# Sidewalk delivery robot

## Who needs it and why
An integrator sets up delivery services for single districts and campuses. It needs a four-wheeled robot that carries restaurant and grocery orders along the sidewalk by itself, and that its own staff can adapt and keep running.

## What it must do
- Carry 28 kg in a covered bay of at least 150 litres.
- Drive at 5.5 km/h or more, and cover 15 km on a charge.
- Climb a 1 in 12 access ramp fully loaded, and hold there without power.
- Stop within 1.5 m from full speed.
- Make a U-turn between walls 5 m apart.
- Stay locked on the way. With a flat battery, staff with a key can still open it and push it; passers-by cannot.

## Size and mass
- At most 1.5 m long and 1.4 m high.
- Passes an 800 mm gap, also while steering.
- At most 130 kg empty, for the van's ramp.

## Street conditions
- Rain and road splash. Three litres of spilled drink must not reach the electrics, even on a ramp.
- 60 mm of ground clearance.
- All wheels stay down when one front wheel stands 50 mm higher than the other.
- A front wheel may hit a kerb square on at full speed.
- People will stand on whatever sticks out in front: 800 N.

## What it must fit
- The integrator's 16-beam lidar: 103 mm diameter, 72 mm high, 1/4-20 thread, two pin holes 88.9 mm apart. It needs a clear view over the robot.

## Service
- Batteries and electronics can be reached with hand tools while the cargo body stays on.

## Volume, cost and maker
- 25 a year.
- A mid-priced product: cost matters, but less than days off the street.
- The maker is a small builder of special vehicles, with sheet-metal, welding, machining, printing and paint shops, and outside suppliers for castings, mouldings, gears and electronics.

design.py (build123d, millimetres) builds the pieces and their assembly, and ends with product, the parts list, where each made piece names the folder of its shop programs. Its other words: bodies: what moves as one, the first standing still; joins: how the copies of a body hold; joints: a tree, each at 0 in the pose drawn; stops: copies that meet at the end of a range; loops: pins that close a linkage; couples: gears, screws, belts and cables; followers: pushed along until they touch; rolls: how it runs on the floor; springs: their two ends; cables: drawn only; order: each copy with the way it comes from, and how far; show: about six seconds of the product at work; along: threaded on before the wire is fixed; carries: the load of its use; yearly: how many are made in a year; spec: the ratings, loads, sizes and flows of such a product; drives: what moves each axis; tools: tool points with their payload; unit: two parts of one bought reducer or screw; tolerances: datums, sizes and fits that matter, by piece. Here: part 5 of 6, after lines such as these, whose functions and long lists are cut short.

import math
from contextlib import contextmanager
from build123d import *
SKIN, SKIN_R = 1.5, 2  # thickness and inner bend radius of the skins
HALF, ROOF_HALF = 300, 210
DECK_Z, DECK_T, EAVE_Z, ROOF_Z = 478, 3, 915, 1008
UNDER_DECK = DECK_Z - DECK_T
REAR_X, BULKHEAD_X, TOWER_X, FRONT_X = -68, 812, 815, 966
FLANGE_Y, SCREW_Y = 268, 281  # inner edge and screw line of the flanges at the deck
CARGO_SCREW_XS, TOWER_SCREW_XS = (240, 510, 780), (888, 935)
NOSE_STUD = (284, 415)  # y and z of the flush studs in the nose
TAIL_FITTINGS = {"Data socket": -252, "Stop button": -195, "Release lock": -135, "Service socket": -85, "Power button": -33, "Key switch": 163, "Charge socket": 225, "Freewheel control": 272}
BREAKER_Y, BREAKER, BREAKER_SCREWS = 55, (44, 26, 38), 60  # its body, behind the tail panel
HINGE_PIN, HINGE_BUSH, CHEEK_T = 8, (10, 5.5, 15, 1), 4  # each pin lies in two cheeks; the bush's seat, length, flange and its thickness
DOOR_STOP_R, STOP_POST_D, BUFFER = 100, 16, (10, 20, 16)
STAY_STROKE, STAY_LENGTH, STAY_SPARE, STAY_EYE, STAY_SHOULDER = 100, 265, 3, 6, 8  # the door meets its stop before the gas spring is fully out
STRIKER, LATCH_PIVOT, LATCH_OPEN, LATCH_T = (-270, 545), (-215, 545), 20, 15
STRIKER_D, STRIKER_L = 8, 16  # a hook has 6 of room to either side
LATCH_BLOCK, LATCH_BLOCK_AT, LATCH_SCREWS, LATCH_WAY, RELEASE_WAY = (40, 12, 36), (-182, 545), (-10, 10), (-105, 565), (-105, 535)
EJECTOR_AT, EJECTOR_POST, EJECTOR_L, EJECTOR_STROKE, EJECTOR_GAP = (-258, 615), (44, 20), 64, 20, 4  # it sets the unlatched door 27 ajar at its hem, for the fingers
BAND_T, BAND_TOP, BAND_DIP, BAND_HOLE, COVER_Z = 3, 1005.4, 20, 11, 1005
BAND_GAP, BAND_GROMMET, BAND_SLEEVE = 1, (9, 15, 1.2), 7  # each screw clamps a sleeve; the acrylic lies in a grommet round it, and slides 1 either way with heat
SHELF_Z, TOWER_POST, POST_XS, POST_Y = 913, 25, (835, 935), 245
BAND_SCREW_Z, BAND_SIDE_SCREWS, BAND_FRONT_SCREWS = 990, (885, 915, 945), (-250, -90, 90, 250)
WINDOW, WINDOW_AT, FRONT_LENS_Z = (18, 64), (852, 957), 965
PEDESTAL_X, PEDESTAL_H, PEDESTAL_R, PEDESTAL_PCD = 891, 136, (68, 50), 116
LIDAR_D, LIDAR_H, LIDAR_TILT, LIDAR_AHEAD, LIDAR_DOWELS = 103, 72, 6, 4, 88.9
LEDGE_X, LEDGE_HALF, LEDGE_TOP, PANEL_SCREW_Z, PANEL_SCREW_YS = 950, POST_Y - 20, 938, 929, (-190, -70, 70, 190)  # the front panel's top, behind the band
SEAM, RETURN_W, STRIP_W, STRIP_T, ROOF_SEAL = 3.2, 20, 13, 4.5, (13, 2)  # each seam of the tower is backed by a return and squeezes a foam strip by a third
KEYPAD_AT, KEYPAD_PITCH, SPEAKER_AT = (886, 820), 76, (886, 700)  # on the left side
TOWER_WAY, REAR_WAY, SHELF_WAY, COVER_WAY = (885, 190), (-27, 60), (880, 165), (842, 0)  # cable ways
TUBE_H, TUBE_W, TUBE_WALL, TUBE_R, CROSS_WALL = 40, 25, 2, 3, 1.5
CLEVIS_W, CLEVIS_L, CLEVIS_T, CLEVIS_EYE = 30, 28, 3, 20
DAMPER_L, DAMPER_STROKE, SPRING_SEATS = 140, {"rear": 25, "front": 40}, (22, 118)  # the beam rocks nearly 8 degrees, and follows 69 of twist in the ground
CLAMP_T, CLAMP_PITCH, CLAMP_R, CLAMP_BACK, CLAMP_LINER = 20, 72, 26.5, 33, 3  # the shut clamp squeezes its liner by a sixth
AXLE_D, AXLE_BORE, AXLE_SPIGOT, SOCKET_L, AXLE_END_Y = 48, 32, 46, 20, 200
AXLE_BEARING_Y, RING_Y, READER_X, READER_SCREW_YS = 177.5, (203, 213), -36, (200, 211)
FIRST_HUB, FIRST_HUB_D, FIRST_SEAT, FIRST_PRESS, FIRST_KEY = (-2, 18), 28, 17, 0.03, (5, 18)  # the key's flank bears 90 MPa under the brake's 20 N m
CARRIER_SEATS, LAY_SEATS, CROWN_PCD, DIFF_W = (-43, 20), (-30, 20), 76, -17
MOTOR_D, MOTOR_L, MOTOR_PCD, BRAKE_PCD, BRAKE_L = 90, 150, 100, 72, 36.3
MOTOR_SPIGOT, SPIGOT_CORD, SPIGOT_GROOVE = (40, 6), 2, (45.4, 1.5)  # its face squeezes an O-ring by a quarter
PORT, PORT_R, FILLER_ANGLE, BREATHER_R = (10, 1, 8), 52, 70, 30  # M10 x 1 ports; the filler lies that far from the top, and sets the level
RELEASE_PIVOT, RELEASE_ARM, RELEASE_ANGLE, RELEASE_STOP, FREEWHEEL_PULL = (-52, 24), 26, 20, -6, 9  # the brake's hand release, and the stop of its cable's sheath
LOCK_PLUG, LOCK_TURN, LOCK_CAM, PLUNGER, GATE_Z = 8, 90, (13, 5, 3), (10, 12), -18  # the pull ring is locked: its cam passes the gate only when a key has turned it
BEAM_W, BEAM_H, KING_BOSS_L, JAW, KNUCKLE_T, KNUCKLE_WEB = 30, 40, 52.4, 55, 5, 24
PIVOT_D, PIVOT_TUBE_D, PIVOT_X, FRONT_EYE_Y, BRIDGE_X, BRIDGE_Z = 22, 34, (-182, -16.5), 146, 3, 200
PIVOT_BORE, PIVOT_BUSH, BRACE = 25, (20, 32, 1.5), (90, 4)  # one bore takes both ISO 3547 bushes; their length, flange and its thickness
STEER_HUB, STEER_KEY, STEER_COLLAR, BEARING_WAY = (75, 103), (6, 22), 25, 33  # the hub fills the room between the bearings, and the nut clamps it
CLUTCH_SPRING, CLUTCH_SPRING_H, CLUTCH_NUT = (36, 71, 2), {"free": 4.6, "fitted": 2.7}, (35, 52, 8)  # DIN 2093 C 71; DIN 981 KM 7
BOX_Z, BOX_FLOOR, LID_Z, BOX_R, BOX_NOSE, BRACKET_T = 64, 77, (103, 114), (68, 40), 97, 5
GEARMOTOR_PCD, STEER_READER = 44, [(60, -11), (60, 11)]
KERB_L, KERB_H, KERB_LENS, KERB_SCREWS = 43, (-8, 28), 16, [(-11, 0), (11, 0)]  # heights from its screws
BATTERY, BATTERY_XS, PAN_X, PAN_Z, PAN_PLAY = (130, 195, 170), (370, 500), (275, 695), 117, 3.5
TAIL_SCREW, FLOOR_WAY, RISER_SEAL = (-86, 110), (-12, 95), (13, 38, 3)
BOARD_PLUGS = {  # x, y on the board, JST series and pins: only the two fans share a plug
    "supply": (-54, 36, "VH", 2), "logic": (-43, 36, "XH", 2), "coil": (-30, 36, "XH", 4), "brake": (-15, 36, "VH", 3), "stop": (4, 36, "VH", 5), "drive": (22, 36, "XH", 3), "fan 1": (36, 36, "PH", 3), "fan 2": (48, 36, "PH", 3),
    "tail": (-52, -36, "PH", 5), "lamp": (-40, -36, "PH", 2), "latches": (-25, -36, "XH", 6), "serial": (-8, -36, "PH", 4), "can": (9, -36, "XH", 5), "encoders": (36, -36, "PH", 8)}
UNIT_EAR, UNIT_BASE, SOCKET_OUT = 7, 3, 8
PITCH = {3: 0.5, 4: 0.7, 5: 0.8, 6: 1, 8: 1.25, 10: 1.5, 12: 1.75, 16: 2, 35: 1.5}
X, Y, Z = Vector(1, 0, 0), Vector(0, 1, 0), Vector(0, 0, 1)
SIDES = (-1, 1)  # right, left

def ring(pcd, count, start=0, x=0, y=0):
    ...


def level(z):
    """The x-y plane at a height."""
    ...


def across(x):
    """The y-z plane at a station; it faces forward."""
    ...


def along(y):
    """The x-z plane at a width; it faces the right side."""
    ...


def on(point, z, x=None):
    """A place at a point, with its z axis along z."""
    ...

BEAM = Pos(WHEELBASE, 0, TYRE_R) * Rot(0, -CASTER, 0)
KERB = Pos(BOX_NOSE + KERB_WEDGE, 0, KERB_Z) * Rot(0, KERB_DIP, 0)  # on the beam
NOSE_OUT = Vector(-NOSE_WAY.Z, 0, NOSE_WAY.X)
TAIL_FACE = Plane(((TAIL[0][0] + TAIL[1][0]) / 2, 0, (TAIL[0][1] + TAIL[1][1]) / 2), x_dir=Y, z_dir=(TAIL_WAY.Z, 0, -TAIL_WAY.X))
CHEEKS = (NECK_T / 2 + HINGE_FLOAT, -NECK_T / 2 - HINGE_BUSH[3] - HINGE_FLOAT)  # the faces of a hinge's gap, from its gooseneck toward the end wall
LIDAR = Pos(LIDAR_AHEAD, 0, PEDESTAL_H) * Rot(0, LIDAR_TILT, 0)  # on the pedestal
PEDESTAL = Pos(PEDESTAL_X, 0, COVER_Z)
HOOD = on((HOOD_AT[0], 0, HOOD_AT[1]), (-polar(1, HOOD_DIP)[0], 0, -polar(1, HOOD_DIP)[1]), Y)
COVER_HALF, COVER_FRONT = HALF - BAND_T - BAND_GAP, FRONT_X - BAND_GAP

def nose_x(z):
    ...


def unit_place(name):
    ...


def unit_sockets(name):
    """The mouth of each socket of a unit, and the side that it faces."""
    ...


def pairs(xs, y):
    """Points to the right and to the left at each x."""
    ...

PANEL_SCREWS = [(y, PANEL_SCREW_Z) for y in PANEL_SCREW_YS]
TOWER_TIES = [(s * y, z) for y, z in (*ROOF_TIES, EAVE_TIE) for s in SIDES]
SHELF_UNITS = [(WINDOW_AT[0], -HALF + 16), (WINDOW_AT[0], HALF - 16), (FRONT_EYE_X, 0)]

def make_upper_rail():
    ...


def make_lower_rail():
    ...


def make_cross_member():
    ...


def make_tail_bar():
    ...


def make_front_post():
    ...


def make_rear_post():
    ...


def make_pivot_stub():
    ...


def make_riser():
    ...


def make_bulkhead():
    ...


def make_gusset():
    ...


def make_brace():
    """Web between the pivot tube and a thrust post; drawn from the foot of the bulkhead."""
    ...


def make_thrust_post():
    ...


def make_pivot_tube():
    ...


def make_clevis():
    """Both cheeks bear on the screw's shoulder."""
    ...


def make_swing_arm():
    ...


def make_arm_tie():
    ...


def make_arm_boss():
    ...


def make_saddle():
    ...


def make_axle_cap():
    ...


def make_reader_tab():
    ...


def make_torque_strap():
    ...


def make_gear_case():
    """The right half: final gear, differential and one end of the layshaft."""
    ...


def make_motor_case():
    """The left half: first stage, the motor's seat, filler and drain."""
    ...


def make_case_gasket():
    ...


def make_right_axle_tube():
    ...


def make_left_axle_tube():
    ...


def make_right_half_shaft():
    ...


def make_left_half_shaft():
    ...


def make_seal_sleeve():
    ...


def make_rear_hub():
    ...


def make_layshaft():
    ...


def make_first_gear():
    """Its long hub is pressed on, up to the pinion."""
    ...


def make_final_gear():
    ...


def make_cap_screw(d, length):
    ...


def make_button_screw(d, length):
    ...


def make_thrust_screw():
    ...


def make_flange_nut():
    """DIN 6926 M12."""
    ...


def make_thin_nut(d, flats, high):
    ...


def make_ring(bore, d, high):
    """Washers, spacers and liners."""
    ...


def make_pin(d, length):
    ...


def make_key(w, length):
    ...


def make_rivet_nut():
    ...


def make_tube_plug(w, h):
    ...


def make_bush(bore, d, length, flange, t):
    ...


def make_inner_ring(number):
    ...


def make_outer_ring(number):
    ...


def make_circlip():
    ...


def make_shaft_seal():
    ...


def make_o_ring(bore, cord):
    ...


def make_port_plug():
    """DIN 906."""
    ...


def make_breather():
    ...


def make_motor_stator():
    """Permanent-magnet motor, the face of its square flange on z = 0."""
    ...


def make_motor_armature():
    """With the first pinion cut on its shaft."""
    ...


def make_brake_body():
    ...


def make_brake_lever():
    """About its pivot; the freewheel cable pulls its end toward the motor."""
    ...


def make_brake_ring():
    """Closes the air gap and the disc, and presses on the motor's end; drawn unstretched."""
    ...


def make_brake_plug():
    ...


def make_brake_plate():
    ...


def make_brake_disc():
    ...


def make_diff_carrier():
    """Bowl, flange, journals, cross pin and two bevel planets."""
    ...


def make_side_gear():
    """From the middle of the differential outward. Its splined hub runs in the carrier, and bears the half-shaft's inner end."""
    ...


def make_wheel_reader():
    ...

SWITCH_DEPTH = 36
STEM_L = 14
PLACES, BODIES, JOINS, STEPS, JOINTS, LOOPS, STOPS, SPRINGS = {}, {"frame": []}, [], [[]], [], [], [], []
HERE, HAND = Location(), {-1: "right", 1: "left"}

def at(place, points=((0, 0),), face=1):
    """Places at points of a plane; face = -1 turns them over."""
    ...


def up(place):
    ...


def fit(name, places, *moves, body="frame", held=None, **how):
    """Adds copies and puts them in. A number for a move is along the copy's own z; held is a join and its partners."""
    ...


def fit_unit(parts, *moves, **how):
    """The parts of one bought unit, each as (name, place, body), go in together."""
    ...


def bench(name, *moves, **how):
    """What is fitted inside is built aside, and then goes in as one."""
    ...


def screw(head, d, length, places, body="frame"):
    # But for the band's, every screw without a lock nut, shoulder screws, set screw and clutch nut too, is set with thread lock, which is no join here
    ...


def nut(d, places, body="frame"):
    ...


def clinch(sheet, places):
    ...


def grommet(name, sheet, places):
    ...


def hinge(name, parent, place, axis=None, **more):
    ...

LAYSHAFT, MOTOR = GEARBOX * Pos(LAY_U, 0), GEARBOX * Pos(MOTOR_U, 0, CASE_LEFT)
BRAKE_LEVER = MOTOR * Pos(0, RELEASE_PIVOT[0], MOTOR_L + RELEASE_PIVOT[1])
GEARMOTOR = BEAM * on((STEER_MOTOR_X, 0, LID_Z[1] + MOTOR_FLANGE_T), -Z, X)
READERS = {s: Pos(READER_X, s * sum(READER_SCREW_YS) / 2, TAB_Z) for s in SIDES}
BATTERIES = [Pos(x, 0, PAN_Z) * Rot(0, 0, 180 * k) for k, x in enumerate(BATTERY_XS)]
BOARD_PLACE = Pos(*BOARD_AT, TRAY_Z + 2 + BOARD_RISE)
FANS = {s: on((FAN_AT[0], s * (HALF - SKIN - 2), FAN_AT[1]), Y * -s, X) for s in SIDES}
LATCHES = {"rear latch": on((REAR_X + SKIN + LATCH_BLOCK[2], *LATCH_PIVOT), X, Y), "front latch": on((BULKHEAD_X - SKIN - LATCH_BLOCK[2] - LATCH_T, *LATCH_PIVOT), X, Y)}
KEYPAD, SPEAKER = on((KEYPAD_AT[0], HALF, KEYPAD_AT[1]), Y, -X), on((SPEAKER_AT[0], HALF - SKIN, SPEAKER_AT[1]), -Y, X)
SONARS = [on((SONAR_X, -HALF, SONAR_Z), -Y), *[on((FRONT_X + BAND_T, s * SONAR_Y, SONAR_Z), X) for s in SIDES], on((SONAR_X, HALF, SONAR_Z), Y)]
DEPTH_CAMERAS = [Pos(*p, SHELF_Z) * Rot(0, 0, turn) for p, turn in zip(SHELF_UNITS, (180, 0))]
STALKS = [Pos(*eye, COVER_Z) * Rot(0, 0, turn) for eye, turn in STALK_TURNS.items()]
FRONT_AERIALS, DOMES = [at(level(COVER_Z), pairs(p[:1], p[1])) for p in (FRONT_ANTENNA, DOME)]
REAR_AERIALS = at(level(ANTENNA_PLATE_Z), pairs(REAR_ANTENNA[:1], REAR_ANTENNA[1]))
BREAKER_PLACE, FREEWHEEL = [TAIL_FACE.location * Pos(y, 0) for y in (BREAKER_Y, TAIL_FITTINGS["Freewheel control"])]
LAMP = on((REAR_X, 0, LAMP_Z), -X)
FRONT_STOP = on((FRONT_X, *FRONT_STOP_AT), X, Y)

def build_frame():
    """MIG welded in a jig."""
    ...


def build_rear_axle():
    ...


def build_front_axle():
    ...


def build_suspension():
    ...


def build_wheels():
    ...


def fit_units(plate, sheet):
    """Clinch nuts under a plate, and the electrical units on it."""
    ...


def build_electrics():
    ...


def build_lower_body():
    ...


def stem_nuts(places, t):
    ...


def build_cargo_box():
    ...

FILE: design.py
def build_tower():
    with bench("shelf", Z * 60):
        shelf = fit("Shelf", HERE)
        clinch(shelf, at(level(SHELF_Z - 3), pairs(TOWER_SCREW_XS, SCREW_Y), -1))
        clinch(shelf, at(across(LEDGE_X - SKIN - 3), PANEL_SCREWS, -1))
        grommet("Deck grommet", shelf, at(level(SHELF_Z), pairs(SHELF_WAY[:1], SHELF_WAY[1])))
        fit_units("shelf", shelf)
        fit("Depth camera", DEPTH_CAMERAS, 30)
        fit("Front camera", Pos(*SHELF_UNITS[2], SHELF_Z), 30)
        screw("Button", 4, 10, at(level(SHELF_Z - 3), SHELF_UNITS, -1))
    fit("Pillar", at(level(SHELF_Z), pairs(POST_XS, POST_Y)), 30)
    for s in SIDES:
        with bench(HAND[s] + " tower side", Y * s * 60):
            side = fit(HAND[s].title() + " tower side", HERE)
            clinch(side, at(level(DECK_Z + SKIN), [(x, s * SCREW_Y) for x in TOWER_SCREW_XS]))
            fit("Corner seal", on((FRONT_X - SKIN - SEAM, s * (HALF - 4 - STRIP_W / 2), DECK_Z), X, Z), 20, held=("glue", side))
            if HAND[s] == "left":
                fit("Keypad", KEYPAD, 30)
                screw("Button", 4, 8, at(KEYPAD * Pos(0, 0, -SKIN), ring(KEYPAD_PITCH, 2, 90), -1))
                fit("Speaker", SPEAKER, 30, held=("glue", side))
    screw("Button", 4, 10, at(level(UNDER_DECK - SKIN), pairs(TOWER_SCREW_XS, SCREW_Y), -1))
    screw("Button", 4, 8, at(level(SHELF_Z + SKIN), pairs(TOWER_SCREW_XS, SCREW_Y)))
    side_screws, front_screws = [(x, BAND_SCREW_Z) for x in BAND_SIDE_SCREWS], [(y, BAND_SCREW_Z) for y in BAND_FRONT_SCREWS]
    with bench("sensor head", Z * 120):
        cover = fit("Sensor cover", HERE)
        clinch(cover, at(across(COVER_FRONT - 2), front_screws, -1))
        for s in SIDES:
            clinch(cover, at(along(s * (COVER_HALF - 2)), side_screws, s))
        grommet("Cover grommet", cover, at(level(COVER_Z), [COVER_WAY]))
        fit("Roof seal", HERE, 20, held=("glue", cover))
        for name, places in (("Aerial", FRONT_AERIALS), ("Satellite antenna", DOMES), ("Stalk camera", STALKS)):
            fit(name, places, 25)
            stem_nuts(places, 2)
        with bench("lidar", Z * 120):
            pedestal, seat = fit("Pedestal", PEDESTAL), PEDESTAL * LIDAR
            fit("Insert M6", at(PEDESTAL, ring(PEDESTAL_PCD, 4, 45), -1), 20, held=("press", pedestal))  # set with heat
            base, _, _ = fit_unit([("Lidar base", seat, "frame"), ("Lidar window", seat, "frame"), ("Lidar rotor", seat, "lidar")], up(seat) * 30)
            fit("Lidar screw", seat * on((0, 0, -8), -Z), 25)
            fit("Lidar cap", seat * Pos(0, 0, LIDAR_H), 30, held=("glue", base))
        screw("Button", 6, 12, at(PEDESTAL * Pos(0, 0, -2), ring(PEDESTAL_PCD, 4, 45), -1))
    screw("Button", 5, 10, at(level(COVER_Z), pairs(POST_XS, POST_Y)))
    fit("Tie screw", at(across(TOWER_X + 2), TOWER_TIES), 15)
    # The tower's front is still open: the head's leads are plugged into the hub and the lidar's interface now
    studs = [on((nose_x(NOSE_STUD[1]), s * NOSE_STUD[0], NOSE_STUD[1]), -NOSE_OUT, Y) for s in SIDES]
    with bench("front panel", NOSE_OUT * 60):
        fit("Stud M4x10", studs, -15, held=("press", fit("Front panel", HERE)))
        # The button's lead is plugged in as the panel is offered up; unplugged, it keeps the robot stopped
        fit_unit([("Stop button", FRONT_STOP, "frame"), ("Stop button head", FRONT_STOP, "frame")], X * 50)
        fit("Panel nut M22", FRONT_STOP * on((0, 0, -SKIN), -Z, X), 45)
    nut(4, [p * Pos(0, 0, 2 * SKIN + 0.2 * NOSE_OUT.X) for p in studs])
    screw("Button", 4, 8, at(across(LEDGE_X), PANEL_SCREWS))
    band_holes = [at(across(FRONT_X + BAND_T), front_screws), *[at(along(s * HALF), side_screws, -s) for s in SIDES]]
    with bench("band", X * 180):  # the sonars' leads wait on the shelf, and are plugged in as it is offered up
        band = fit("Band", HERE)
        for s in SIDES:
            fit("Pane", on((WINDOW_AT[0], s * (HALF - BAND_T), WINDOW_AT[1]), Y * s, X), 20, held=("glue", band))
            fit("Band seal", on((TOWER_X + STRIP_W / 2, s * (HALF - BAND_T), EAVE_Z), Y * -s, Z), 20, held=("glue", band))
        for places in band_holes:
            grommet("Band grommet", band, places)
        grommet("Lens grommet", band, at(across(FRONT_X + BAND_T), [(0, FRONT_LENS_Z)]))
        for place in SONARS:
            fit("Sonar", place, 30, held=("glue", band))
    for places in band_holes:  # these screws have a dry locking patch: liquid thread lock would craze the acrylic
        fit("Band sleeve", [p * Pos(0, 0, BAND_GAP) for p in places], 15)
        fit("Band screw", [p * Pos(0, 0, BAND_GAP + 1) for p in places], 20)
    hinge("lidar", "frame", seat)


for stage in (build_frame, build_rear_axle, build_front_axle, build_suspension, build_electrics, build_lower_body, build_cargo_box, build_tower, build_wheels):
    stage()


# ======================================================================== Materials, finishes and bought parts

def made(material, finish, names):
    return {name: {"folder": name.lower().replace(" ", "_").replace("-", "_"), "material": material, "finish": finish} for name in names.split(", ")}


def bought(what, finish, grams, *threads, material="steel"):
    return {"bought": what, "finish": finish, "material": material, "grams": grams, "threads": [t for row in threads for t in row]}


def thread(d, z0, z1, points=((0, 0),), male=False, pitch=None):
    return [{"male": male, "d": d, "pitch": pitch or PITCH[d], "from": [*p, z0], "to": [*p, z1]} for p in points]


def shoulder_screw(size, grams):
    d, length, end, reach, *_ = size
    return bought(f"shoulder screw {d} x {length}, M{end}, ISO 7379, 12.9", "blackened steel", grams, thread(end, 0, -reach, male=True))


def key(w, length):
    return bought(f"parallel key DIN6885 A {w} x {w} x {length}, steel C45", "steel", round(w * w * length * 0.0074, 1))


def soft(what, grams, material="rubber EPDM"):
    return bought(what, "black rubber", grams, material=material)


def device(what, finish, grams, *threads):
    return bought(what, finish, grams, *threads, material="aluminium" if "aluminium" in finish else "ABS")


STEEL, ALLOY, SHEET = "mild steel S235", "aluminium 6061-T6", "aluminium 5052-H32"
WHITE, BLACK = "white paint", "black paint"
SHOULDER = {"Pivot screw": (12, 50, 10, 16, 18, 9, 6), "Long pivot screw": (12, 55, 10, 16, 18, 9, 6), "Kingpin": (12, JAW + 2 * KNUCKLE_T, 10, 16, 18, 9, 6), "Damper screw": (8, CLEVIS_W, 6, 11, 13, 5.5, 4),
            "Hinge screw": (HINGE_PIN, round(CHEEKS[0] - CHEEKS[1]) + 2 * CHEEK_T, 6, 11, 13, 5.5, 4), "Stay screw": (6, STAY_SHOULDER, 5, 9.5, 10, 4.5, 3), "Striker": (STRIKER_D, STRIKER_L, 6, 11, 13, 5.5, 4),
            "Stop screw": (BUFFER[0], BUFFER[2], 8, 13, 16, 7, 5)}
STEM, BARREL = thread(12, 0, -STEM_L, male=True), thread(22, 0, -14, male=True, pitch=1)
PORT_THREAD = thread(PORT[0], 0, -PORT[2], male=True, pitch=PORT[1])
DAMPERS = {name: f"hydraulic damper, {DAMPER_L} between eyes at mid stroke, stroke {DAMPER_STROKE[end]}" for name, end in (("Damper", "rear"), ("Front damper", "front"))}
DRIVE_MOTOR = "sealed permanent-magnet dc motor 24 V 450 W, 3000 rpm, with square flange, shaft seal and helical pinion"
BRAKE, DIFFERENTIAL = "spring-applied brake 4 N m with cable release lever, 24 V 20 W, bore 11, 87 x 36.3", "bevel differential gearbox with splined side gears, 32 teeth of module 0.5"
GEARMOTOR_UNIT, ROD_END = "sealed steering gear motor, planetary 100:1, 24 V 50 W, 30 rpm, 10 N m", "female rod end M8, right-hand, bore 8, 10 kN"
GAS_SPRING, LATCH_UNIT = "gas spring with eyes 6/15 and end damping, stroke 100, length 265, 200 N", "electric slam latch with gear motor, logic input, door switch and cable release, 24 V 6 W, holds 2 kN"
EJECTOR_UNIT, FREEWHEEL_UNIT = "spring ejector plunger M12 x 64, stroke 21, 25 to 40 N", "key-locked pull control 22 mm, key trapped while pulled, with Bowden cable and interlock switch, 24 V 1 A"
LIDAR_UNIT, STOP_UNIT = "16-beam lidar with its spin motor, 12 V 8 W, 103 x 72", "emergency stop switch 22 mm, 2 NC, 24 V 6 A"

PIECES = {
    **made(STEEL, BLACK, "Upper rail, Lower rail, Cross member, Tail bar, Front post, Rear post, Pivot stub, Riser, Bulkhead, Gusset, Brace, Pivot tube, Clevis, Swing arm, Arm tie, Arm boss, Saddle, Thrust post, Thrust pad, "
           "Reader tab, Torque strap, Kingpin boss, Steering bracket"),
    **made("structural steel S355", BLACK, "Beam, Fork cheek, Lock stop, Pivot shaft, Left knuckle, Right knuckle, Stub axle"),
    **made("structural steel S355", "zinc steel", "Steering shaft, Crank, Tie rod"),
    **made("steel C45", "blackened steel", "Steering gear, Steering pinion, Clutch hub"),
    **made("structural steel S355", "blackened steel", "Clutch plate"),
    **made("steel C45", "zinc steel", "Rear hub"),
    **made("alloy steel 42CrMo4", "zinc steel", "Right half-shaft, Left half-shaft"),
    **made("alloy steel 42CrMo4", "steel", "Layshaft, First gear, Final gear"),
    **made("stainless steel 304", "stainless steel", "Seal sleeve, Hub spacer"),
    **made(ALLOY, "aluminium", "Gear case, Motor case, Right axle tube, Left axle tube, Axle cap"),
    **made(ALLOY, "black anodised aluminium", "Rim, Front hub, Steering box, Steering lid, Motor flange"),
    **made("aluminium 6063-T6", "aluminium", "Tower post, Door closer"),
    **made("aluminium 6063-T6", BLACK, "Bumper, Bumper stem"),
    **made(ALLOY, WHITE, "Stay post, Stop post, Latch block, Ejector post"),
    **made(SHEET, WHITE, "Right skirt, Left skirt, Right vent panel, Left vent panel, Tail panel, Rear guard, Cargo hood, Rear wall, Front wall, Door frame, Hinge cheek, Hinge lug, Hinge strap, Door, Door skin, Gooseneck, "
           "Antenna plate, Front panel, Right tower side, Left tower side, Sensor cover"),
    **made(SHEET, BLACK, "Deck, Battery pan"),
    **made(SHEET, "aluminium", "Hatch, Battery hatch, Power plate, Electronics tray, Shelf, Rack plate"),
    **made("rubber NBR", "black rubber", "Case gasket"),
    **made("rubber EPDM", "white rubber", "Roof seal"),
    **made("rubber EPDM", "black rubber", "Riser seal"),
    **made("foam", "dark grey foam", "Wall foam, Floor foam, Roof foam, Corner seal, Tower seal, Band seal, Filter mat, Bay gasket, Hatch gasket, Battery hatch gasket"),
    **made("ABS", "light grey plastic", "Liner, Liner end"),
    **made("PP", "light grey plastic", "Runner"),
    **made("acrylic", "black plastic", "Band"),
    **made("acrylic", "clear", "Pane"),
    **made("PA12", "#1f5fa8 paint", "Pedestal"),
    **made("PA12", "white plastic", "Lidar cap"),
    **made("PA12", "black plastic", "Camera hood, Grip, Kerb wedge"),
    **made("PA12", "#8a1c1c plastic", "Hub cap"),
    **made("FR4", "green plastic", "Control board"),
    "Front spring": {"folder": "coil_spring", "material": "spring steel", "finish": "orange paint"},
    "Rear spring": {"folder": "coil_spring", "material": "spring steel", "finish": "yellow paint"},
    **{name: {"bought": {"Cap": "ISO4762 ", "Button": "ISO7380 "}[name.split()[0]] + name.split()[-1], "finish": "zinc steel"} for name in PLACES if name.startswith(("Cap screw", "Button screw"))},
    **{name: {"bought": "ISO10511 " + name.split()[-1]} for name in PLACES if name.startswith("Lock nut")},
    **{name: {"bought": "BEARING " + name.split()[1]} for name in PLACES if name.startswith("Bearing")},  # all are ordered sealed, as 2RS
    **{f"Bearing 6904 {part}": bought("deep groove ball bearing 6904-2RS, 20 x 37 x 9", "steel", grams) for part, grams in (("inner", 12), ("outer", 25))},
    **{name: {"bought": size} for name, size in {
        "Washer M6": "ISO7089 M6", "Washer M10": "ISO7089 M10", "Washer M16": "ISO7089 M16", "Thrust screw": "ISO4017 M10x25", "Jam nut M10": "ISO4035 M10", "Nut M5": "ISO4032 M5", "Jam nut M8": "ISO4035 M8", "Stem nut M12": "ISO4035 M12", "Set screw M5x8": "ISO4026 M5x8", "Dowel 4x12": "ISO2338 4x12",
        "Jam nut M6": "ISO4035 M6", "Motor O-ring": f"ORING {MOTOR_SPIGOT[0]}x{SPIGOT_CORD}",
        "Clinch nut M4": "CLINCH M4", "Standoff M3x10": "STANDOFF M3x10", "Stud M4x10": "STUD M4x10", "Stud M4x30": "STUD M4x30", "Insert M6": "INSERT M6x10", "Tapping screw": "TAPPING 3.5x13"}.items()},
    "Band screw": {"bought": "ISO7380 M4x12", "finish": "zinc steel"},
    "Tie screw": bought("flanged button head screw M4 x 10, ISO 7380-2, with locking patch", "zinc steel", 1.6, thread(4, 0, -10, male=True)),
    "Tie spacer": bought("round spacer M4 x 3, bore 4.5, outside 12, aluminium", "aluminium", 0.8, material="aluminium"),
    "Band sleeve": bought("flanged spacer sleeve for grommets, 4.3 x 7 x 5, flange 15", "blackened steel", 2.2),
    "Band grommet": soft("isolating grommet, hole 11, bore 9, sheet 3", 0.4, "silicone"),
    "Button screw M6x25": {"bought": "ISO7380 M6x25", "finish": "blackened steel"},  # on the black wheels
    **{name: shoulder_screw(size, grams) for (name, size), grams in zip(SHOULDER.items(), (69, 73, 82, 19, 17, 5.5, 13.5, 24))},
    "Key 4x16": key(4, 16), "Key 5x18": key(*FIRST_KEY), "Key 6x22": key(*STEER_KEY), "Key 6x32": key(6, 32),
    "Flange nut": bought("nylon-insert flange lock nut M12, class 8, DIN 6926", "zinc steel", 25, thread(12, 0, 16.1)),
    "Lidar screw": bought("socket cap screw 1/4-20 x 5/8", "stainless steel", 6, thread(6.35, 0, -15.9, male=True, pitch=1.27)),
    "Rivet nut M6": bought("blind rivet nut M6, flat head, sheet 0.5-3, steel", "zinc steel", 4.3, thread(6, -7.5, -14)),
    "Slot nut M5": bought("T-slot nut for profile, slot 6, M5, steel", "zinc steel", 3.5, thread(5, 1.5, -4)),
    "Panel nut M22": bought("panel nut M22 x 1", "zinc steel", 6, thread(22, 0, 4, pitch=1)),
    "Aerial collar": device("knurled plastic collar nut M12, 22 x 15", "white plastic", 4, thread(12, 0, 10)),
    "Pillar": bought("hexagon standoff M5 x 90, male-female", "aluminium", 21, thread(5, 0, -12, male=True), thread(5, COVER_Z - 2 - SHELF_Z, COVER_Z - 14 - SHELF_Z), material="aluminium"),
    "Tube plug": device("ribbed plug for tube 40 x 25 x 2", "black plastic", 4), "Bumper plug": device("ribbed plug for tube 30 x 30 x 2", "black plastic", 4),
    "Bush": bought("flanged composite bush 12 x 14 x 12, flange 20", "bronze", 5),
    "Pivot bush": bought("flanged composite bush 22 x 25 x 20, flange 32", "bronze", 20),
    "Hinge bush": bought("flanged plain bush 8 x 10 x 5.5, flange 15, plastic", "dark grey plastic", 0.4, material="PA6"),
    "Hinge spacer": bought("round spacer M8 x 5, bore 8.4, outside 15, nylon", "white plastic", 0.7, material="PA6"),
    "Door buffer": soft("rubber buffer sleeve 10 x 20 x 16, 80 Shore A", 4.5),
    "Circlip": bought("bore circlip DIN 472 42 x 1.75", "blackened steel", 5, material="spring steel") | {"flexible": True},
    "Layshaft shim": bought("support ring DIN 988 12 x 18 x 2", "steel", 2),
    "Clutch lining": bought("friction ring for torque limiters, 84 x 58 x 1.5, for running in grease", "dark grey plastic", 8, material="phenolic laminate"),
    "Clutch spring": bought(f"disc spring DIN 2093 C, 71 x 36 x 2, free height {CLUTCH_SPRING_H['free']}, 5140 N", "blackened steel", 46, material="spring steel"),
    "Clutch nut": bought("slotted lock nut DIN 981 KM 7, M35x1.5", "steel", 60, thread(CLUTCH_NUT[0], 0, CLUTCH_NUT[2])),
    "Crank spacer": bought("spacer sleeve 8.4 x 11 x 5", "zinc steel", 1.5),
    "Knuckle spacer": bought("spacer sleeve 8.4 x 11 x 6.5", "zinc steel", 2),
    "Shaft seal": soft("rotary shaft seal 25 x 42 x 7, type A, nbr", 11, "rubber NBR"),
    "Port plug": bought("taper screw plug DIN906 M10x1, steel, hexagon socket 5", "zinc steel", 3.9, PORT_THREAD),
    "Breather": bought("gearbox breather M10x1 with filter and splash cap", "brass", 12, PORT_THREAD, material="brass"),
    "Clamp liner": soft("rubber clamp liner 48 x 54 x 20", 12),
    "Door seal": soft("hollow EPDM door seal 12 x 11, vulcanised frame", 130),
    "Tray grommet": soft("split multi-cable sealing grommet, IP65, hole 40, sheet 2", 7),
    "Deck grommet": soft("push-in cable grommet, hole 40, bore 32, sheet 3", 5),
    "Rear deck grommet": soft("split multi-cable sealing grommet, IP65, hole 25, sheet 3", 3.5),
    "Wall grommet": soft("push-in cable grommet, hole 20, bore 15, sheet 1.5", 1.5),
    "Cover grommet": soft("push-in cable grommet, hole 16, bore 12, sheet 2", 1),
    "Lens grommet": soft("push-in grommet, hole 30, bore 26, sheet 3", 2),
    "Floor grommet": soft("push-in cable grommet, hole 12, bore 5, sheet 2", 1),
    "Tyre": soft("tubeless scooter tyre 300 x 85 for a 6.5 inch rim, 120 kg", 1150, "rubber NR"),
    "Tyre valve": bought("angled clamp-in tyre valve for an 8.3 hole, with its seal and cap", "black anodised aluminium", 9, thread(8, 0, 9, male=True), material="aluminium"),
    **{name + " tube": bought(what, BLACK, 190) for name, what in DAMPERS.items()},
    **{name + " rod": bought(what, "chrome", 45, thread(8, SPRING_SEATS[1] - 6, SPRING_SEATS[1] + 8, male=True)) for name, what in DAMPERS.items()},
    "Damper head": bought("damper eye with spring seat, M8", "aluminium", 45, thread(8, SPRING_SEATS[1] - 6, SPRING_SEATS[1] + 8), material="aluminium"),
    "Motor stator": bought(DRIVE_MOTOR, BLACK, 2500, thread(4, MOTOR_L, MOTOR_L - 10, ring(BRAKE_PCD, 3, 90))),
    "Motor armature": bought(DRIVE_MOTOR, "steel", 1700),
    "Brake lever": bought(BRAKE, "zinc steel", 10), "Brake dust ring": soft("rubber cover ring for an 87 mm brake", 10), "Brake plug": soft("rubber sealing plug for a 25 mm hole", 3),
    "Brake body": bought(BRAKE, "zinc steel", 640), "Brake plate": bought(BRAKE, "zinc steel", 207), "Brake disc": bought(BRAKE, "blackened steel", 80),
    "Differential carrier": bought(DIFFERENTIAL, "steel", 620, thread(5, -3, 4, ring(CROWN_PCD, 6))), "Side gear": bought(DIFFERENTIAL, "steel", 45),
    "Gearmotor body": bought(GEARMOTOR_UNIT, "zinc steel", 1700, thread(5, 0, -10, ring(GEARMOTOR_PCD, 4, 45))), "Gearmotor shaft": bought(GEARMOTOR_UNIT, "steel", 35),
    "Rod end": bought(ROD_END, "zinc steel", 32.7, thread(8, -36, -20)), "Rod end ball": bought(ROD_END, "chrome", 10.3),
    "Stay tube": bought(GAS_SPRING, BLACK, 70), "Stay rod": bought(GAS_SPRING, "chrome", 36),
    "Latch case": bought(LATCH_UNIT, "zinc steel", 190), "Latch hook": bought(LATCH_UNIT, "stainless steel", 35),
    "Ejector body": bought(EJECTOR_UNIT, "stainless steel", 35, thread(12, 0, -EJECTOR_L, male=True)), "Ejector pin": bought(EJECTOR_UNIT, "stainless steel", 10),
    "Wheel encoder ring": bought("magnetic encoder ring 20 x 52 x 10, 32 poles", "blackened steel", 110),
    "Wheel reader": device("sealed magnetic encoder read head 5 V, open-collector quadrature, air gap 0.5 to 2.5", "black plastic", 25, thread(4, 0, -8, pairs([0], (READER_SCREW_YS[1] - READER_SCREW_YS[0]) / 2))),
    "Steering encoder ring": bought("absolute magnetic encoder ring, bore 20", "blackened steel", 95),
    "Steering reader": device("sealed absolute encoder read head 5 V, 12 bit", "black plastic", 15),
    "Battery": device("sealed lead-acid battery U1 with carry handle, 12 V 35 Ah, 195 x 130 x 170", "dark grey plastic", 11000),
    "Battery strap": bought("webbing strap 40 x 1200 with cam buckle, 2.5 kN", "black fabric", 110, material="fabric"),
    "Computer": device("embedded GPU computer 12 V 40 W", "black anodised aluminium", 1100),
    "Router": device("4G and wifi router with gigabit switch, 12 V 8 W", "aluminium", 300),
    "Main converter": device("dc-dc converter 24 V to 12 V, 10 A", "aluminium", 190),
    "Logic converter": device("dc-dc converter 24 V to 5 V, 3 A", "aluminium", 80),
    "Breaker": device("sealed panel circuit breaker and main switch 48 V 60 A", "dark grey plastic", 110),
    "Main fuse": device("covered fuse holder, 80 A and 10 A, 32 V", "black plastic", 60),
    "Battery guard": device("sealed latching battery relay 24 V 65 A with key input, off delay and cut-off at 22 V", "black plastic", 150),
    "Release lock": device("key-operated cable release 22 mm, with two Bowden cables", "stainless steel", 110, BARREL),
    "Freewheel control": bought(FREEWHEEL_UNIT, BLACK, 70, BARREL, material="zinc"), "Freewheel ring": bought(FREEWHEEL_UNIT, BLACK, 35, material="zinc"),
    "Freewheel lock": bought(FREEWHEEL_UNIT, "chrome", 10),
    "Fuse box": device("covered blade fuse box with minus bus, 32 V 100 A", "black plastic", 220),
    "Contactor": device("sealed contactor 24 V 100 A with mirror contact, coil 5 W", "black plastic", 300),
    "Traction controller": device("sealed dc motor controller 24 V 70 A with CAN, enable input and precharge from its key input", "aluminium", 620),
    "Steering fuse": device("two-way blade fuse holder, 10 A and 3 A, 32 V", "black plastic", 20),
    "Steering driver": device("sealed dc servo driver 24 V 15 A with CAN", "aluminium", 130),
    "Sensor hub": device("sealed camera and sensor hub, IP65, 12 V 15 W", "black anodised aluminium", 380),
    "Lidar interface": device("sealed lidar interface box, IP65, 12 V, Ethernet", "black plastic", 130),
    "Navigation unit": device("sealed inertial unit with dual satellite receiver 5 V 2 W", "red anodised aluminium", 70),
    "Fan": device("fan 60 x 60 x 15, IP55, 24 V 2 W", "black plastic", 35),
    "Fan guard": device("finger guard with filter mat, 60 x 60 x 6", "black plastic", 10),
    "Stop button": device(STOP_UNIT, "yellow plastic", 35, BARREL), "Stop button head": device(STOP_UNIT, "red plastic", 12),
    "Power button": device("sealed push button 22 mm, 24 V 2 A", "stainless steel", 30, BARREL),
    "Key switch": device("sealed two-pole key switch 22 mm, 24 V 2 A", "black plastic", 45, BARREL),
    "Data socket": device("sealed USB panel socket 22 mm", "black plastic", 20, BARREL),
    "Service socket": device("sealed Ethernet panel socket 22 mm", "black plastic", 20, BARREL),
    "Charge socket": device("sealed three-pole charging socket 22 mm with cap, 24 V 8 A, with drive inhibit", "black plastic", 25, BARREL),
    "Aerial": device("4G and wifi antenna, M12 stem", "white plastic", 90, STEM),
    "Satellite antenna": device("helical satellite antenna, M12 stem", "white plastic", 35, STEM),
    "Lamp": device("LED signal lamp 24 V 0.5 W, M12", "#7fb2e0 plastic", 10, STEM),
    "Stalk camera": device("sealed camera on a stalk, 5 V 1.5 W, M12 stem", "black plastic", 110, STEM),
    "Front camera": device("sealed wide-angle camera, IP67, 5 V 2 W", "black plastic", 120, thread(4, 0, 8)),
    "Depth camera": device("sealed depth camera, IP65, 5 V 2 W", "aluminium", 70, thread(4, 0, 8)),
    "Rear camera": device("sealed bullet camera 5 V 1.5 W", "black plastic", 80),
    "Sonar": device("sealed ultrasonic sensor 18 mm with M8 plug, 5 V 0.1 W", "dark grey plastic", 12),
    "Kerb sensor": device("sealed optical kerb range sensor, 25 degree field, 5 V 1 W", "aluminium", 120),
    "Keypad": device("sealed keypad, 12 keys, 5 V", "stainless steel", 150, thread(4, 0, 7.5, ring(KEYPAD_PITCH, 2, 90))),
    "Speaker": device("waterproof speaker 50 mm, 8 ohm 2 W", "black plastic", 50),
    "Lidar base": device(LIDAR_UNIT, "aluminium", 520, thread(6.35, 0, 9, pitch=1.27)), "Lidar window": device(LIDAR_UNIT, "#15303c plastic", 40), "Lidar rotor": device(LIDAR_UNIT, "black plastic", 270),
}


def copies(name, shape):
    return [place * shape for place in PLACES[name]]


# ======================================================================== Harness

def lead(place, *point):
    return (place * Pos(*point)).position


def socket(unit, name):
    return lead(unit_place(unit), *unit_sockets(unit)[name][0])


def plug(name, z):
    """Down from a height into a plug of the control board."""
    at = lead(BOARD_PLACE, *BOARD_PLUGS[name][:2], 1.6)
    return Vector(at.X, at.Y, z), at


def pole(battery, sign):
    return lead(BATTERIES[battery], 0, -sign * (BATTERY[1] / 2 - 22), BATTERY[2] + 12)


def fitting(name):
    return lead(TAIL_FACE.location, TAIL_FITTINGS[name], 0, -SWITCH_DEPTH)


def stud(side):
    return lead(BREAKER_PLACE, side * BREAKER[0] / 4, 0, -BREAKER[2] - SOCKET_OUT)


def outlet(latch, way):
    return lead(LATCHES[latch], 57, way[1] - LATCH_PIVOT[1], LATCH_T / 2)


def cable(d, colour, *points, body="frame", ends=None):
    """A cable round its corners. One that starts on a moving body reaches the frame in a slack bend, whose size is its corner's fourth number; ends are the bodies that a control cable joins."""
    spots, through = [Vector(*tuple(p)[:3]) for p in points], []
    ways = [(b - a).normalized() for a, b in zip(spots, spots[1:])]

    def reach(point, way):
        if not through or (point - through[-1][1]).length > 2:
            through.append([body, point, way])

    reach(spots[0], ways[0])
    for k, (before, after) in enumerate(zip(ways, ways[1:]), 1):
        slack = tuple(points[k])[3:]
        leg = slack[0] if slack else min(max(4.6 * d * math.tan(math.radians(before.get_angle(after)) / 2), 2 * d), (spots[k + 1] - spots[k]).length / (1 + (k + 2 < len(spots)) * 0.9))
        reach(spots[k] - before * min(leg, (spots[k] - through[-1][1]).length), before)
        body = "frame" if slack else body
        reach(spots[k] + after * leg, after)
    reach(spots[-1], ways[-1])
    if ends:
        through[0][0], through[-1][0] = ends
    return {"d": d, "finish": colour + " rubber", "through": through}

# Rails. Battery: two 12 V 35 Ah in series, 24 V, on 6 mm2 single cores: 80 A main fuse, the 60 A breaker and main switch in the tail, battery guard, fuse box.
#   The key switch works the guard, which opens a minute after the key is turned off, or under 22 V; all loads lie behind it.
#   The charge socket has its own 10 A fuse at the battery, and charges with key and breaker off.
#   Drives: 24 V, 60 A, behind the contactor, which closes once the traction controller has precharged the rail from its key input.
#   Fused from the fuse box, on two-core cables: main converter (10 A), logic converter (2 A), control board (3 A).
#   12 V, 10 A from the main converter: computer 40 W, router 8 W, sensor hub 15 W and, through the hub and its interface, the lidar 8 W.
#   5 V, 3 A from the logic converter, through the control board: the wheel encoders (0.1 A). The board makes its own 5 V and 3.3 V.
# Stop buttons in tail and front panel, in series, two channels. The first feeds the contactor's coil and the controller's key input. The second feeds the brake and the drivers' enable input,
#   from a 3 A fuse behind the contactor. The board reads both channels, the brake's switch and the contactor's mirror contact, and doesn't start if they disagree.
# Drive motor (25 A rated, 55 A peak): traction controller, two 6 mm2 cores. Steering motor (3 A, 8 A peak): steering driver, fed through its own 10 A fuse,
#   on 1.5 mm2 cores; its absolute encoder goes to the same driver. Both drivers take their orders from the control board by CAN.
# Control board: brake (0.9 A), contactor coil, two fans, lamp, and the two 24 V latches (0.5 A together, 1 A at their peak, on a 3 A pin; 1.5 A in all on the board's fuse);
#   inputs from the two stop buttons in series, key switch, the two door switches in series, the inhibit contacts of charge socket and freewheel control, and the wheel encoders.
# Bowden cables, which work without power and each need a key: from the freewheel ring to the brake's lever, and from the release lock to each latch.
# Computer: control board (serial), rear camera, power button, data socket, sensor hub (trunk), router. Router: lidar, service socket, four antennas.
# Sensor hub: five cameras, four sonars, kerb sensor, keypad, speaker and the navigation unit with its two antennas.
# The leads of the cargo box and the tower are laid and plugged in under the deck before the hatches close; their upper ends are plugged in
#   through the open door and the tower's open front.
# The cables are tied down every 150 and at both ends of each slack bend, and the grommets in the outer skin are potted; ties and potting aren't drawn
CABLES = [
    cable(5, "black", lead(PEDESTAL * LIDAR, -60, 0, 2), (836, 0, 1110), (842, 0, 1030), (842, 0, 944), (890, 0, 944), (890, 158, 944), (890, 158, 786), (890, 22, 786), (890, 22, 744), (868, 22, 710), socket("Lidar interface", "lidar")),
    cable(3.5, "black", lead(HOOD, 0, 0, -24), (-82, 0, 873), (-26, 0, 873), (-26, 0, 492), (-26, 56, 492), (-26, 56, 456), (-10, 56, 440), (-10, 56, 422), socket("Computer", "camera")),
    cable(2.8, "black", lead(REAR_AERIALS[0], 0, 0, -STEM_L), (-156, -130, 875), (-90, -130, 875), (-90, 4, 875), (-24, 4, 875), (-24, 4, 496), (-24, 62, 496), (-24, 62, 452), (86, 62, 452), (86, 270, 452), (86, 270, 394), socket("Router", "aerial 1")),
    cable(2.8, "black", lead(REAR_AERIALS[1], 0, 0, -STEM_L), (-156, 130, 871), (-84, 130, 871), (-84, 4, 871), (-30, 4, 871), (-30, 4, 498), (-30, 58, 498), (-30, 58, 470), (-30, 272, 470), (114, 272, 470), (114, 272, 394), socket("Router", "aerial 2")),
    cable(5.5, "red", pole(0, 1), (370, -76, 386), (370, 160, 386), socket("Main fuse", "in")),
    cable(5.5, "red", socket("Main fuse", "out"), (330, 180, 386), (270, 184, 431), (-6, 184, 431), (-6, 110, 431), (-6, 66, 412), stud(1)),
    cable(5.5, "red", stud(-1), (2, 44, 408), (2, 100, 446), (2, 190, 429), (270, 190, 429), (330, 160, 420), (500, 56, 400), socket("Battery guard", "in")),
    cable(5.5, "black", pole(0, -1), (370, 76, 330), (500, 76, 330), pole(1, 1)),
    cable(5.5, "black", pole(1, -1), (500, -76, 402), (676, -76, 402), (676, -20, 402), (810, -20, 402), (810, 156, 402), socket("Fuse box", "minus")),
    cable(5.5, "red", socket("Battery guard", "out"), (686, 56, 400), (686, 56, 456), (730, 56, 456), (768, 92, 456), (812, 92, 456), (812, 92, 402), socket("Fuse box", "plus")),
    cable(2.5, "black", socket("Battery guard", "minus"), (672, 84, 400), (672, 84, 424), (790, 156, 424), (790, 156, 402), socket("Fuse box", "minus")),
    cable(3, "black", fitting("Key switch"), (-20, 163, 416), (20, 179, 436), (270, 179, 436), (500, 84, 400), socket("Battery guard", "key")),
    cable(5.5, "red", socket("Contactor", "out"), (722, -24, 420), (756, -24, 438), (828, -24, 438), (828, -76, 438), (828, -120, 406), (828, -166, 406), socket("Traction controller", "plus")),
    cable(5.5, "red", socket("Fuse box", "bus"), (804, 124, 402), (804, 124, 470), (804, -56, 470), (736, -56, 470), (686, -56, 420), socket("Contactor", "in")),
    cable(5.5, "black", socket("Fuse box", "return"), (818, 188, 402), (818, 0, 402), (818, -28, 406), (818, -56, 406), (824, -86, 406), (824, -126, 406), socket("Traction controller", "minus")),
    cable(5.5, "red", lead(MOTOR, MOTOR_D / 2 + 8, -12, MOTOR_L - 13), (135, 80, 302), (218, 62, 217), (280, 62, 217, 45), (280, 62, 406), (280, -158, 406), socket("Traction controller", "motor 1"), body="swing arm"),
    cable(5.5, "black", lead(MOTOR, MOTOR_D / 2 + 8, 12, MOTOR_L - 13), (150, 80, 283), (218, 80, 217), (280, 80, 217, 45), (280, 80, 414), (280, -108, 414), (594, -108, 414), (620, -106, 414), (650, -106, 414), (678, -106, 406), socket("Traction controller", "motor 2"), body="swing arm"),
    cable(3.5, "black", lead(MOTOR, 49, 0, MOTOR_L + 20), (134, 113, 284), (205, 96, 215), (280, 96, 215, 45), (280, 96, 436), (280, -179, 436), *plug("brake", 436), body="swing arm"),
    cable(3.5, "red", socket("Steering fuse", "brake"), (700, 32, 388), (700, 32, 442), (544, 32, 442), (544, -179, 442), *plug("drive", 442)),
    cable(5, "black", lead(BRAKE_LEVER, 0, -RELEASE_ARM, -4), (29, -45, 289, 100), (-55, 35, 322), (*FLOOR_WAY, 322), (*FLOOR_WAY, 412), (-4, 180, 412), (-4, 272, 409), lead(FREEWHEEL, 0, 0, GATE_Z - 2 * LOCK_CAM[2] - 0.2), body="swing arm", ends=("brake release", "freewheel")),
    cable(3, "black", lead(READERS[-1], -14, 0, -24), (-66, -205, 160), (-66, -190, 208), (290, -190, 208, 55), (290, -190, 428), (161, -190, 428), *plug("encoders", 428), body="swing arm"),
    cable(3, "black", lead(READERS[1], -14, 0, -24), (-66, 205, 160), (-66, 190, 208), (290, 190, 208, 55), (290, 190, 428), (290, -186, 428), (161, -186, 428), *plug("encoders", 428), body="swing arm"),
    cable(3, "red", lead(GEARMOTOR, 0, 17, -159.5), (858, -18, 456, 100), (676, -18, 456), (676, -240, 456), (676, -240, 392), socket("Steering driver", "motor 1"), body="beam"),
    cable(3, "black", lead(GEARMOTOR, 0, -17, -159.5), (858, 18, 456, 100), (682, 18, 456), (682, 18, 392), (682, -214, 392), socket("Steering driver", "motor 2"), body="beam"),
    cable(3, "black", lead(BEAM, STEER_READER[0][0], 22, LID_Z[1] + 7), (969, 72, 270), (960, 72, 410, 100), (726, 72, 410), (704, 72, 392), (678, 72, 392), (678, -190, 392), socket("Steering driver", "encoder"), body="beam"),
    cable(5, "yellow", lead(BEAM * KERB, KERB_L / 2, 0, KERB_H[1] + 7), (1025, 0, 316, 45), (950, 0, 316), (950, 0, 448), (950, 178, 448), (888, 178, 448), (888, 178, 644), (888, 72, 644), (888, 72, 684), (868, 72, 720), socket("Sensor hub", "kerb"), body="beam"),
    cable(4.5, "black", socket("Traction controller", "steering"), (820, -86, 406), (820, -86, 344), (820, -18, 344), (820, -18, 388), (820, 26, 388), socket("Steering fuse", "in")),
    cable(4.5, "black", socket("Steering fuse", "out"), (686, 26, 388), (686, -234, 388), (686, -234, 436), (566, -234, 436), (566, -234, 392), socket("Steering driver", "supply")),
    cable(3, "black", socket("Traction controller", "can out"), (810, -46, 406), (810, -46, 434), (574, -46, 434), (574, -46, 392), (574, -196, 392), socket("Steering driver", "can")),
    cable(4.5, "red", socket("Fuse box", "main"), (668, 92, 402), (638, 132, 402), (638, 198, 402), (288, 198, 402), (246, 198, 444), (58, 198, 444), (58, 198, 390), socket("Main converter", "in")),
    cable(3, "red", socket("Main fuse", "charge"), (330, 200, 386), (270, 196, 433), (20, 196, 433), (-14, 225, 413), fitting("Charge socket")),
    cable(3, "black", socket("Fuse box", "charge"), (660, 188, 402), (602, 200, 436), (20, 200, 436), (-14, 225, 413), fitting("Charge socket")),
    cable(3.5, "red", socket("Fuse box", "logic"), (636, 124, 402), (636, 124, 440), (636, -180, 440), (-12, -180, 440), (-12, -180, 386), (-48, -180, 386), (-48, -222, 386), socket("Logic converter", "in")),
    cable(3.5, "red", socket("Fuse box", "board"), (660, 156, 402), (608, 156, 432), (292, 156, 432), (292, -179, 432), *plug("supply", 432)),
    cable(4, "blue", socket("Computer", "net"), (200, 50, 422), (200, 50, 378), (200, 94, 378), (114, 94, 378), (114, 128, 378), (114, 156, 394), socket("Router", "net")),
    cable(4, "black", socket("Main converter", "computer"), (68, 234, 390), (68, 136, 390), (200, 136, 390), (200, 88, 390), (200, 52, 422), (200, 0, 422), socket("Computer", "power")),
    cable(3, "black", socket("Main converter", "router"), (-46, 198, 390), (-46, 156, 390), (-46, 156, 422), (86, 156, 422), (86, 156, 394), socket("Router", "power")),
    cable(3.5, "black", socket("Main converter", "hub"), (-50, 234, 390), (-50, 188, 390), (-50, 188, 452), (876, 188, 452), (876, 188, 618), (876, -108, 618), (876, -108, 706), (868, -108, 726), socket("Sensor hub", "power")),
    cable(4, "blue", socket("Router", "lidar"), (142, 142, 394), (142, 142, 450), (142, 182, 450), (876, 182, 450), (876, 182, 588), (876, 56, 588), (868, 32, 588), (868, 0, 588), socket("Lidar interface", "net")),
    cable(4, "black", socket("Computer", "trunk"), (200, -50, 422), (200, -122, 422), (200, -154, 446), (200, -190, 446), (874, -190, 446), (874, -190, 712), (874, -138, 712), (868, -116, 712), (868, -72, 712), socket("Sensor hub", "trunk")),
    cable(4, "blue", socket("Router", "service"), (170, 142, 394), (170, 142, 448), (170, -85, 448), (-4, -85, 448), (-20, -85, 416), fitting("Service socket")),
    cable(2.8, "black", lead(FRONT_AERIALS[0], 0, 0, -STEM_L), (868, -232, 950), (868, 168, 950), (868, 168, 572), (868, 192, 544), (868, 192, 504), (872, 192, 488), (872, 192, 454), (276, 192, 454), (246, 194, 450), (142, 194, 450), (142, 272, 450), (142, 272, 394), socket("Router", "aerial 3")),
    cable(2.8, "black", lead(FRONT_AERIALS[1], 0, 0, -STEM_L), (868, 232, 928), (868, 210, 928), (870, 196, 928), (870, 174, 928), (870, 174, 574), (870, 198, 546), (870, 198, 498), (876, 198, 480), (876, 198, 450), (170, 198, 450), (170, 272, 450), (170, 272, 394), socket("Router", "aerial 4")),
    cable(4, "black", socket("Contactor", "coil"), (574, -40, 420), (574, -40, 450), (574, -186, 450), (130, -186, 450), *plug("coil", 450)),
    cable(4, "black", socket("Traction controller", "can in"), (680, -52, 406), (680, -80, 406), (680, -98, 412), (680, -188, 412), (322, -188, 412), (294, -188, 436), (134, -188, 436), *plug("can", 436)),
    cable(3, "black", outlet("front latch", LATCH_WAY), (767, -105, 565), (874, -106, 564), (874, -184, 564), (874, -184, 436), (474, -184, 436), (454, -192, 436), (100, -192, 436), *plug("latches", 436)),
    cable(3, "black", outlet("rear latch", LATCH_WAY), (-34, 60, 565), (-34, 60, 456), (-34, -251, 456), *plug("latches", 456)),
    cable(3.5, "black", fitting("Release lock"), (-20, -135, 416), (30, -196, 444), (880, -196, 444), (880, -196, 530), (880, -108, 562), (767, -108, 562), (767, -135, 535), outlet("front latch", RELEASE_WAY)),
    cable(3.5, "black", fitting("Release lock"), (-24, -135, 417), (-24, -100, 450), (-30, 64, 450), (-30, 64, 535), outlet("rear latch", RELEASE_WAY)),
    cable(3, "black", socket("Logic converter", "out"), (48, -222, 386), (48, -222, 420), (48, -179, 420), *plug("logic", 420)),
    cable(3, "black", socket("Computer", "serial"), (-10, -56, 422), (-10, -184, 422), (117, -184, 422), *plug("serial", 422)),
    cable(3, "black", socket("Computer", "button"), (-16, -19, 422), (-30, -33, 420), fitting("Power button")),
    cable(3.5, "black", socket("Computer", "data"), (-22, 18, 422), (-22, -202, 422), (-22, -224, 416), (-22, -252, 416), fitting("Data socket")),
    cable(2.5, "black", lead(TAIL_FACE.location, TAIL_FITTINGS["Charge socket"] - 9, 0, 6 - SWITCH_DEPTH), (-50, 190, 440), (73, 190, 440), *plug("tail", 440)),
    cable(2.5, "black", lead(FREEWHEEL, -9, 0, 6 - SWITCH_DEPTH), (-40, 244, 444), (70, 244, 444), (70, -220, 444), *plug("tail", 444)),
    cable(4.5, "black", fitting("Stop button"), (-18, -195, 414), (20, -179, 414), *plug("stop", 414)),
    cable(4.5, "black", lead(FRONT_STOP, 0, 0, -SWITCH_DEPTH), (892, 0, 840), (892, -199, 840), (892, -199, 434), (30, -199, 434), (-18, -195, 414), fitting("Stop button")),
    cable(3, "black", fitting("Key switch"), (-24, 163, 418), (-24, 130, 440), (40, 100, 440), (40, -251, 440), *plug("tail", 440)),
    cable(2.5, "black", lead(LAMP, 0, 0, -STEM_L), (-32, 0, 696), (-32, 0, 490), (-32, 54, 490), (-32, 54, 460), (-32, -251, 460), *plug("lamp", 460)),
    cable(2.5, "black", lead(FANS[-1], -30, 0, 10), (86, -286, 418), (86, -202, 418), (161, -202, 418), *plug("fan 1", 418)),
    cable(2.5, "black", lead(FANS[1], -30, 0, 10), (82, 286, 418), (82, 156, 418), (173, 156, 418), (173, 100, 440), *plug("fan 2", 440)),
    cable(3, "black", socket("Sensor hub", "lidar"), (868, -36, 722), (868, -22, 700), socket("Lidar interface", "power")),
    cable(3, "black", lead(KEYPAD, 0, 0, -10), (886, 162, 820), (886, 162, 724), (886, 48, 724), (868, 26, 724), (868, 0, 724), socket("Sensor hub", "keypad")),
    cable(2.5, "black", lead(SPEAKER, 0, 0, 17), (886, 90, 700), (868, 68, 700), (868, 36, 700), socket("Sensor hub", "speaker")),
    cable(3, "black", socket("Navigation unit", "data"), (880, 120, 928), (868, 140, 928), (868, 164, 928), (868, 164, 724), (868, 108, 724), socket("Sensor hub", "nav")),
    cable(2.8, "black", lead(DOMES[0], 0, 0, -STEM_L), (932, -126, 928), (864, -126, 928), socket("Navigation unit", "dome 1")),
    cable(2.8, "black", lead(DOMES[1], 0, 0, -STEM_L), (932, 126, 928), (932, 28, 928), (896, 28, 928), socket("Navigation unit", "dome 2")),
    cable(3, "black", lead(DEPTH_CAMERAS[0], 0, -17.5, 40), (852, -204, 952), (840, -184, 952), (840, -160, 952), (868, -160, 952), (868, -160, 836), (868, -112, 836), socket("Sensor hub", "eye 1")),
    cable(3, "black", lead(STALKS[0], 0, 0, -STEM_L), (852, -112, 920), (852, -152, 920), (880, -152, 920), (880, -152, 876), (880, -28, 876), (880, -28, 852), (868, -28, 832), socket("Sensor hub", "eye 2")),
    cable(3, "black", lead(Pos(*SHELF_UNITS[2], 0), -25, 0, FRONT_LENS_Z), (874, 0, 964), (874, -158, 964), (874, -158, 874), (874, 0, 874), (874, 0, 848), (868, 0, 830), socket("Sensor hub", "eye 3")),
    cable(3, "black", lead(STALKS[1], -6, 0, 2 - STEM_L), (884, 0, 992), (884, 154, 992), (884, 154, 838), (884, 74, 838), (868, 54, 838), (868, 28, 838), socket("Sensor hub", "eye 4")),
    cable(3, "black", lead(DEPTH_CAMERAS[1], 0, -17.5, 40), (852, 178, 952), (880, 178, 952), (880, 178, 876), (880, 112, 876), (880, 112, 852), (868, 112, 832), socket("Sensor hub", "eye 5")),
    cable(2.5, "black", lead(SONARS[0], 0, 0, -22), (920, -160, 952), (892, -160, 952), (892, -160, 872), (868, -160, 872), (868, -84, 872), socket("Sensor hub", "sonar 1")),
    cable(2.5, "black", lead(SONARS[1], 0, 0, -22), (924, -190, 952), (924, -156, 952), (880, -156, 952), (880, -156, 870), (880, -56, 870), (880, -56, 850), (868, -56, 830), socket("Sensor hub", "sonar 2")),
    cable(2.5, "black", lead(SONARS[2], 0, 0, -22), (892, 190, 952), (892, 164, 952), (892, 164, 840), (868, 164, 840), (868, 56, 840), socket("Sensor hub", "sonar 3")),
    cable(2.5, "black", lead(SONARS[3], 0, 0, -22), (920, 194, 952), (878, 194, 952), (878, 152, 952), (878, 152, 880), (878, 84, 880), (878, 84, 848), (868, 84, 830), socket("Sensor hub", "sonar 4")),
]


if __name__ == "__main__":
    assembly = Compound(children=[
        *copies("Lower rail", make_lower_rail()),  # Lower rail
        *copies("Cross member", make_cross_member()),  # Cross member
        *copies("Rear post", make_rear_post()),  # Rear post
        *copies("Front post", make_front_post()),  # Front post
        *copies("Pivot stub", make_pivot_stub()),  # Pivot stub
        *copies("Upper rail", make_upper_rail()),  # Upper rail
        *copies("Tail bar", make_tail_bar()),  # Tail bar
        *copies("Bulkhead", make_bulkhead()),  # Bulkhead
        *copies("Pivot tube", make_pivot_tube()),  # Pivot tube
        *copies("Thrust post", make_thrust_post()),  # Thrust post
        *copies("Thrust screw", make_thrust_screw()),  # Thrust screw
        *copies("Jam nut M10", make_thin_nut(10, 16, 5)),  # Jam nut M10
        *copies("Gusset", make_gusset()),  # Gusset
        *copies("Brace", make_brace()),  # Brace
        *copies("Riser", make_riser()),  # Riser
        *copies("Clevis", make_clevis()),  # Clevis
        *copies("Rivet nut M6", make_rivet_nut()),  # Rivet nut M6
        *copies("Tube plug", make_tube_plug(TUBE_W, TUBE_H)),  # Tube plug
        *copies("Pivot bush", make_bush(PIVOT_D, PIVOT_BORE, *PIVOT_BUSH)),  # Pivot bush
        *copies("Arm tie", make_arm_tie()),  # Arm tie
        *copies("Torque strap", make_torque_strap()),  # Torque strap
        *copies("Swing arm", make_swing_arm()),  # Swing arm
        *copies("Arm boss", make_arm_boss()),  # Arm boss
        *copies("Saddle", make_saddle()),  # Saddle
        *copies("Reader tab", make_reader_tab()),  # Reader tab
        *copies("Bush", make_bush(12, 14, 12, 20, 1)),  # Bush
        *copies("Motor case", make_motor_case()),  # Motor case
        *copies("Left axle tube", make_left_axle_tube()),  # Left axle tube
        *copies("Dowel 4x12", make_pin(4, 12)),  # Dowel 4x12
        *copies("Motor stator", make_motor_stator()),  # Motor stator
        *copies("Motor armature", make_motor_armature()),  # Motor armature
        *copies("Motor O-ring", make_o_ring(MOTOR_SPIGOT[0], SPIGOT_CORD)),  # Motor O-ring
        *copies("Port plug", make_port_plug()),  # Port plug
        *copies("Breather", make_breather()),  # Breather
        *copies("Cap screw M5x16", make_cap_screw(5, 16)),  # Cap screw M5x16
        *copies("Key 4x16", make_key(4, 16)),  # Key 4x16
        *copies("Brake body", make_brake_body()),  # Brake body
        *copies("Brake plate", make_brake_plate()),  # Brake plate
        *copies("Brake disc", make_brake_disc()),  # Brake disc
        *copies("Brake lever", make_brake_lever()),  # Brake lever
        *copies("Brake dust ring", make_brake_ring()),  # Brake dust ring
        *copies("Brake plug", make_brake_plug()),  # Brake plug
        *copies("Cap screw M4x45", make_cap_screw(4, 45)),  # Cap screw M4x45
        *copies("Bearing 6001 inner", make_inner_ring(6001)),  # Bearing 6001 inner
        *copies("Bearing 6001 outer", make_outer_ring(6001)),  # Bearing 6001 outer
        *copies("Bearing 6805 inner", make_inner_ring(6805)),  # Bearing 6805 inner
        *copies("Bearing 6805 outer", make_outer_ring(6805)),  # Bearing 6805 outer
        *copies("Layshaft", make_layshaft()),  # Layshaft
        *copies("Key 5x18", make_key(*FIRST_KEY)),  # Key 5x18
        *copies("First gear", make_first_gear()),  # First gear
        *copies("Layshaft shim", make_ring(12.05, 18, 2)),  # Layshaft shim
        *copies("Differential carrier", make_diff_carrier()),  # Differential carrier
        *copies("Side gear", make_side_gear()),  # Side gear
        *copies("Final gear", make_final_gear()),  # Final gear
        *copies("Case gasket", make_case_gasket()),  # Case gasket
        *copies("Gear case", make_gear_case()),  # Gear case
        *copies("Right axle tube", make_right_axle_tube()),  # Right axle tube
        *copies("Cap screw M5x20", make_cap_screw(5, 20)),  # Cap screw M5x20
        *copies("Clamp liner", make_ring(AXLE_D, AXLE_D + 2 * CLAMP_LINER, CLAMP_T)),  # Clamp liner
        *copies("Right half-shaft", make_right_half_shaft()),  # Right half-shaft
        *copies("Bearing 6004 inner", make_inner_ring(6004)),  # Bearing 6004 inner
        *copies("Bearing 6004 outer", make_outer_ring(6004)),  # Bearing 6004 outer
        *copies("Circlip", make_circlip()),  # Circlip
        *copies("Seal sleeve", make_seal_sleeve()),  # Seal sleeve
        *copies("Shaft seal", make_shaft_seal()),  # Shaft seal
        *copies("Wheel encoder ring", make_ring(20.02, 52, RING_Y[1] - RING_Y[0])),  # Wheel encoder ring
        *copies("Key 6x32", make_key(6, 32)),  # Key 6x32
        *copies("Rear hub", make_rear_hub()),  # Rear hub
        *copies("Flange nut", make_flange_nut()),  # Flange nut
        *copies("Left half-shaft", make_left_half_shaft()),  # Left half-shaft
        *copies("Axle cap", make_axle_cap()),  # Axle cap
        *copies("Cap screw M8x45", make_cap_screw(8, 45)),  # Cap screw M8x45
        *copies("Wheel reader", make_wheel_reader()),  # Wheel reader
        *copies("Button screw M4x10", make_button_screw(4, 10)),  # Button screw M4x10
        *copies("Cap screw M6x25", make_cap_screw(6, 25)),  # Cap screw M6x25
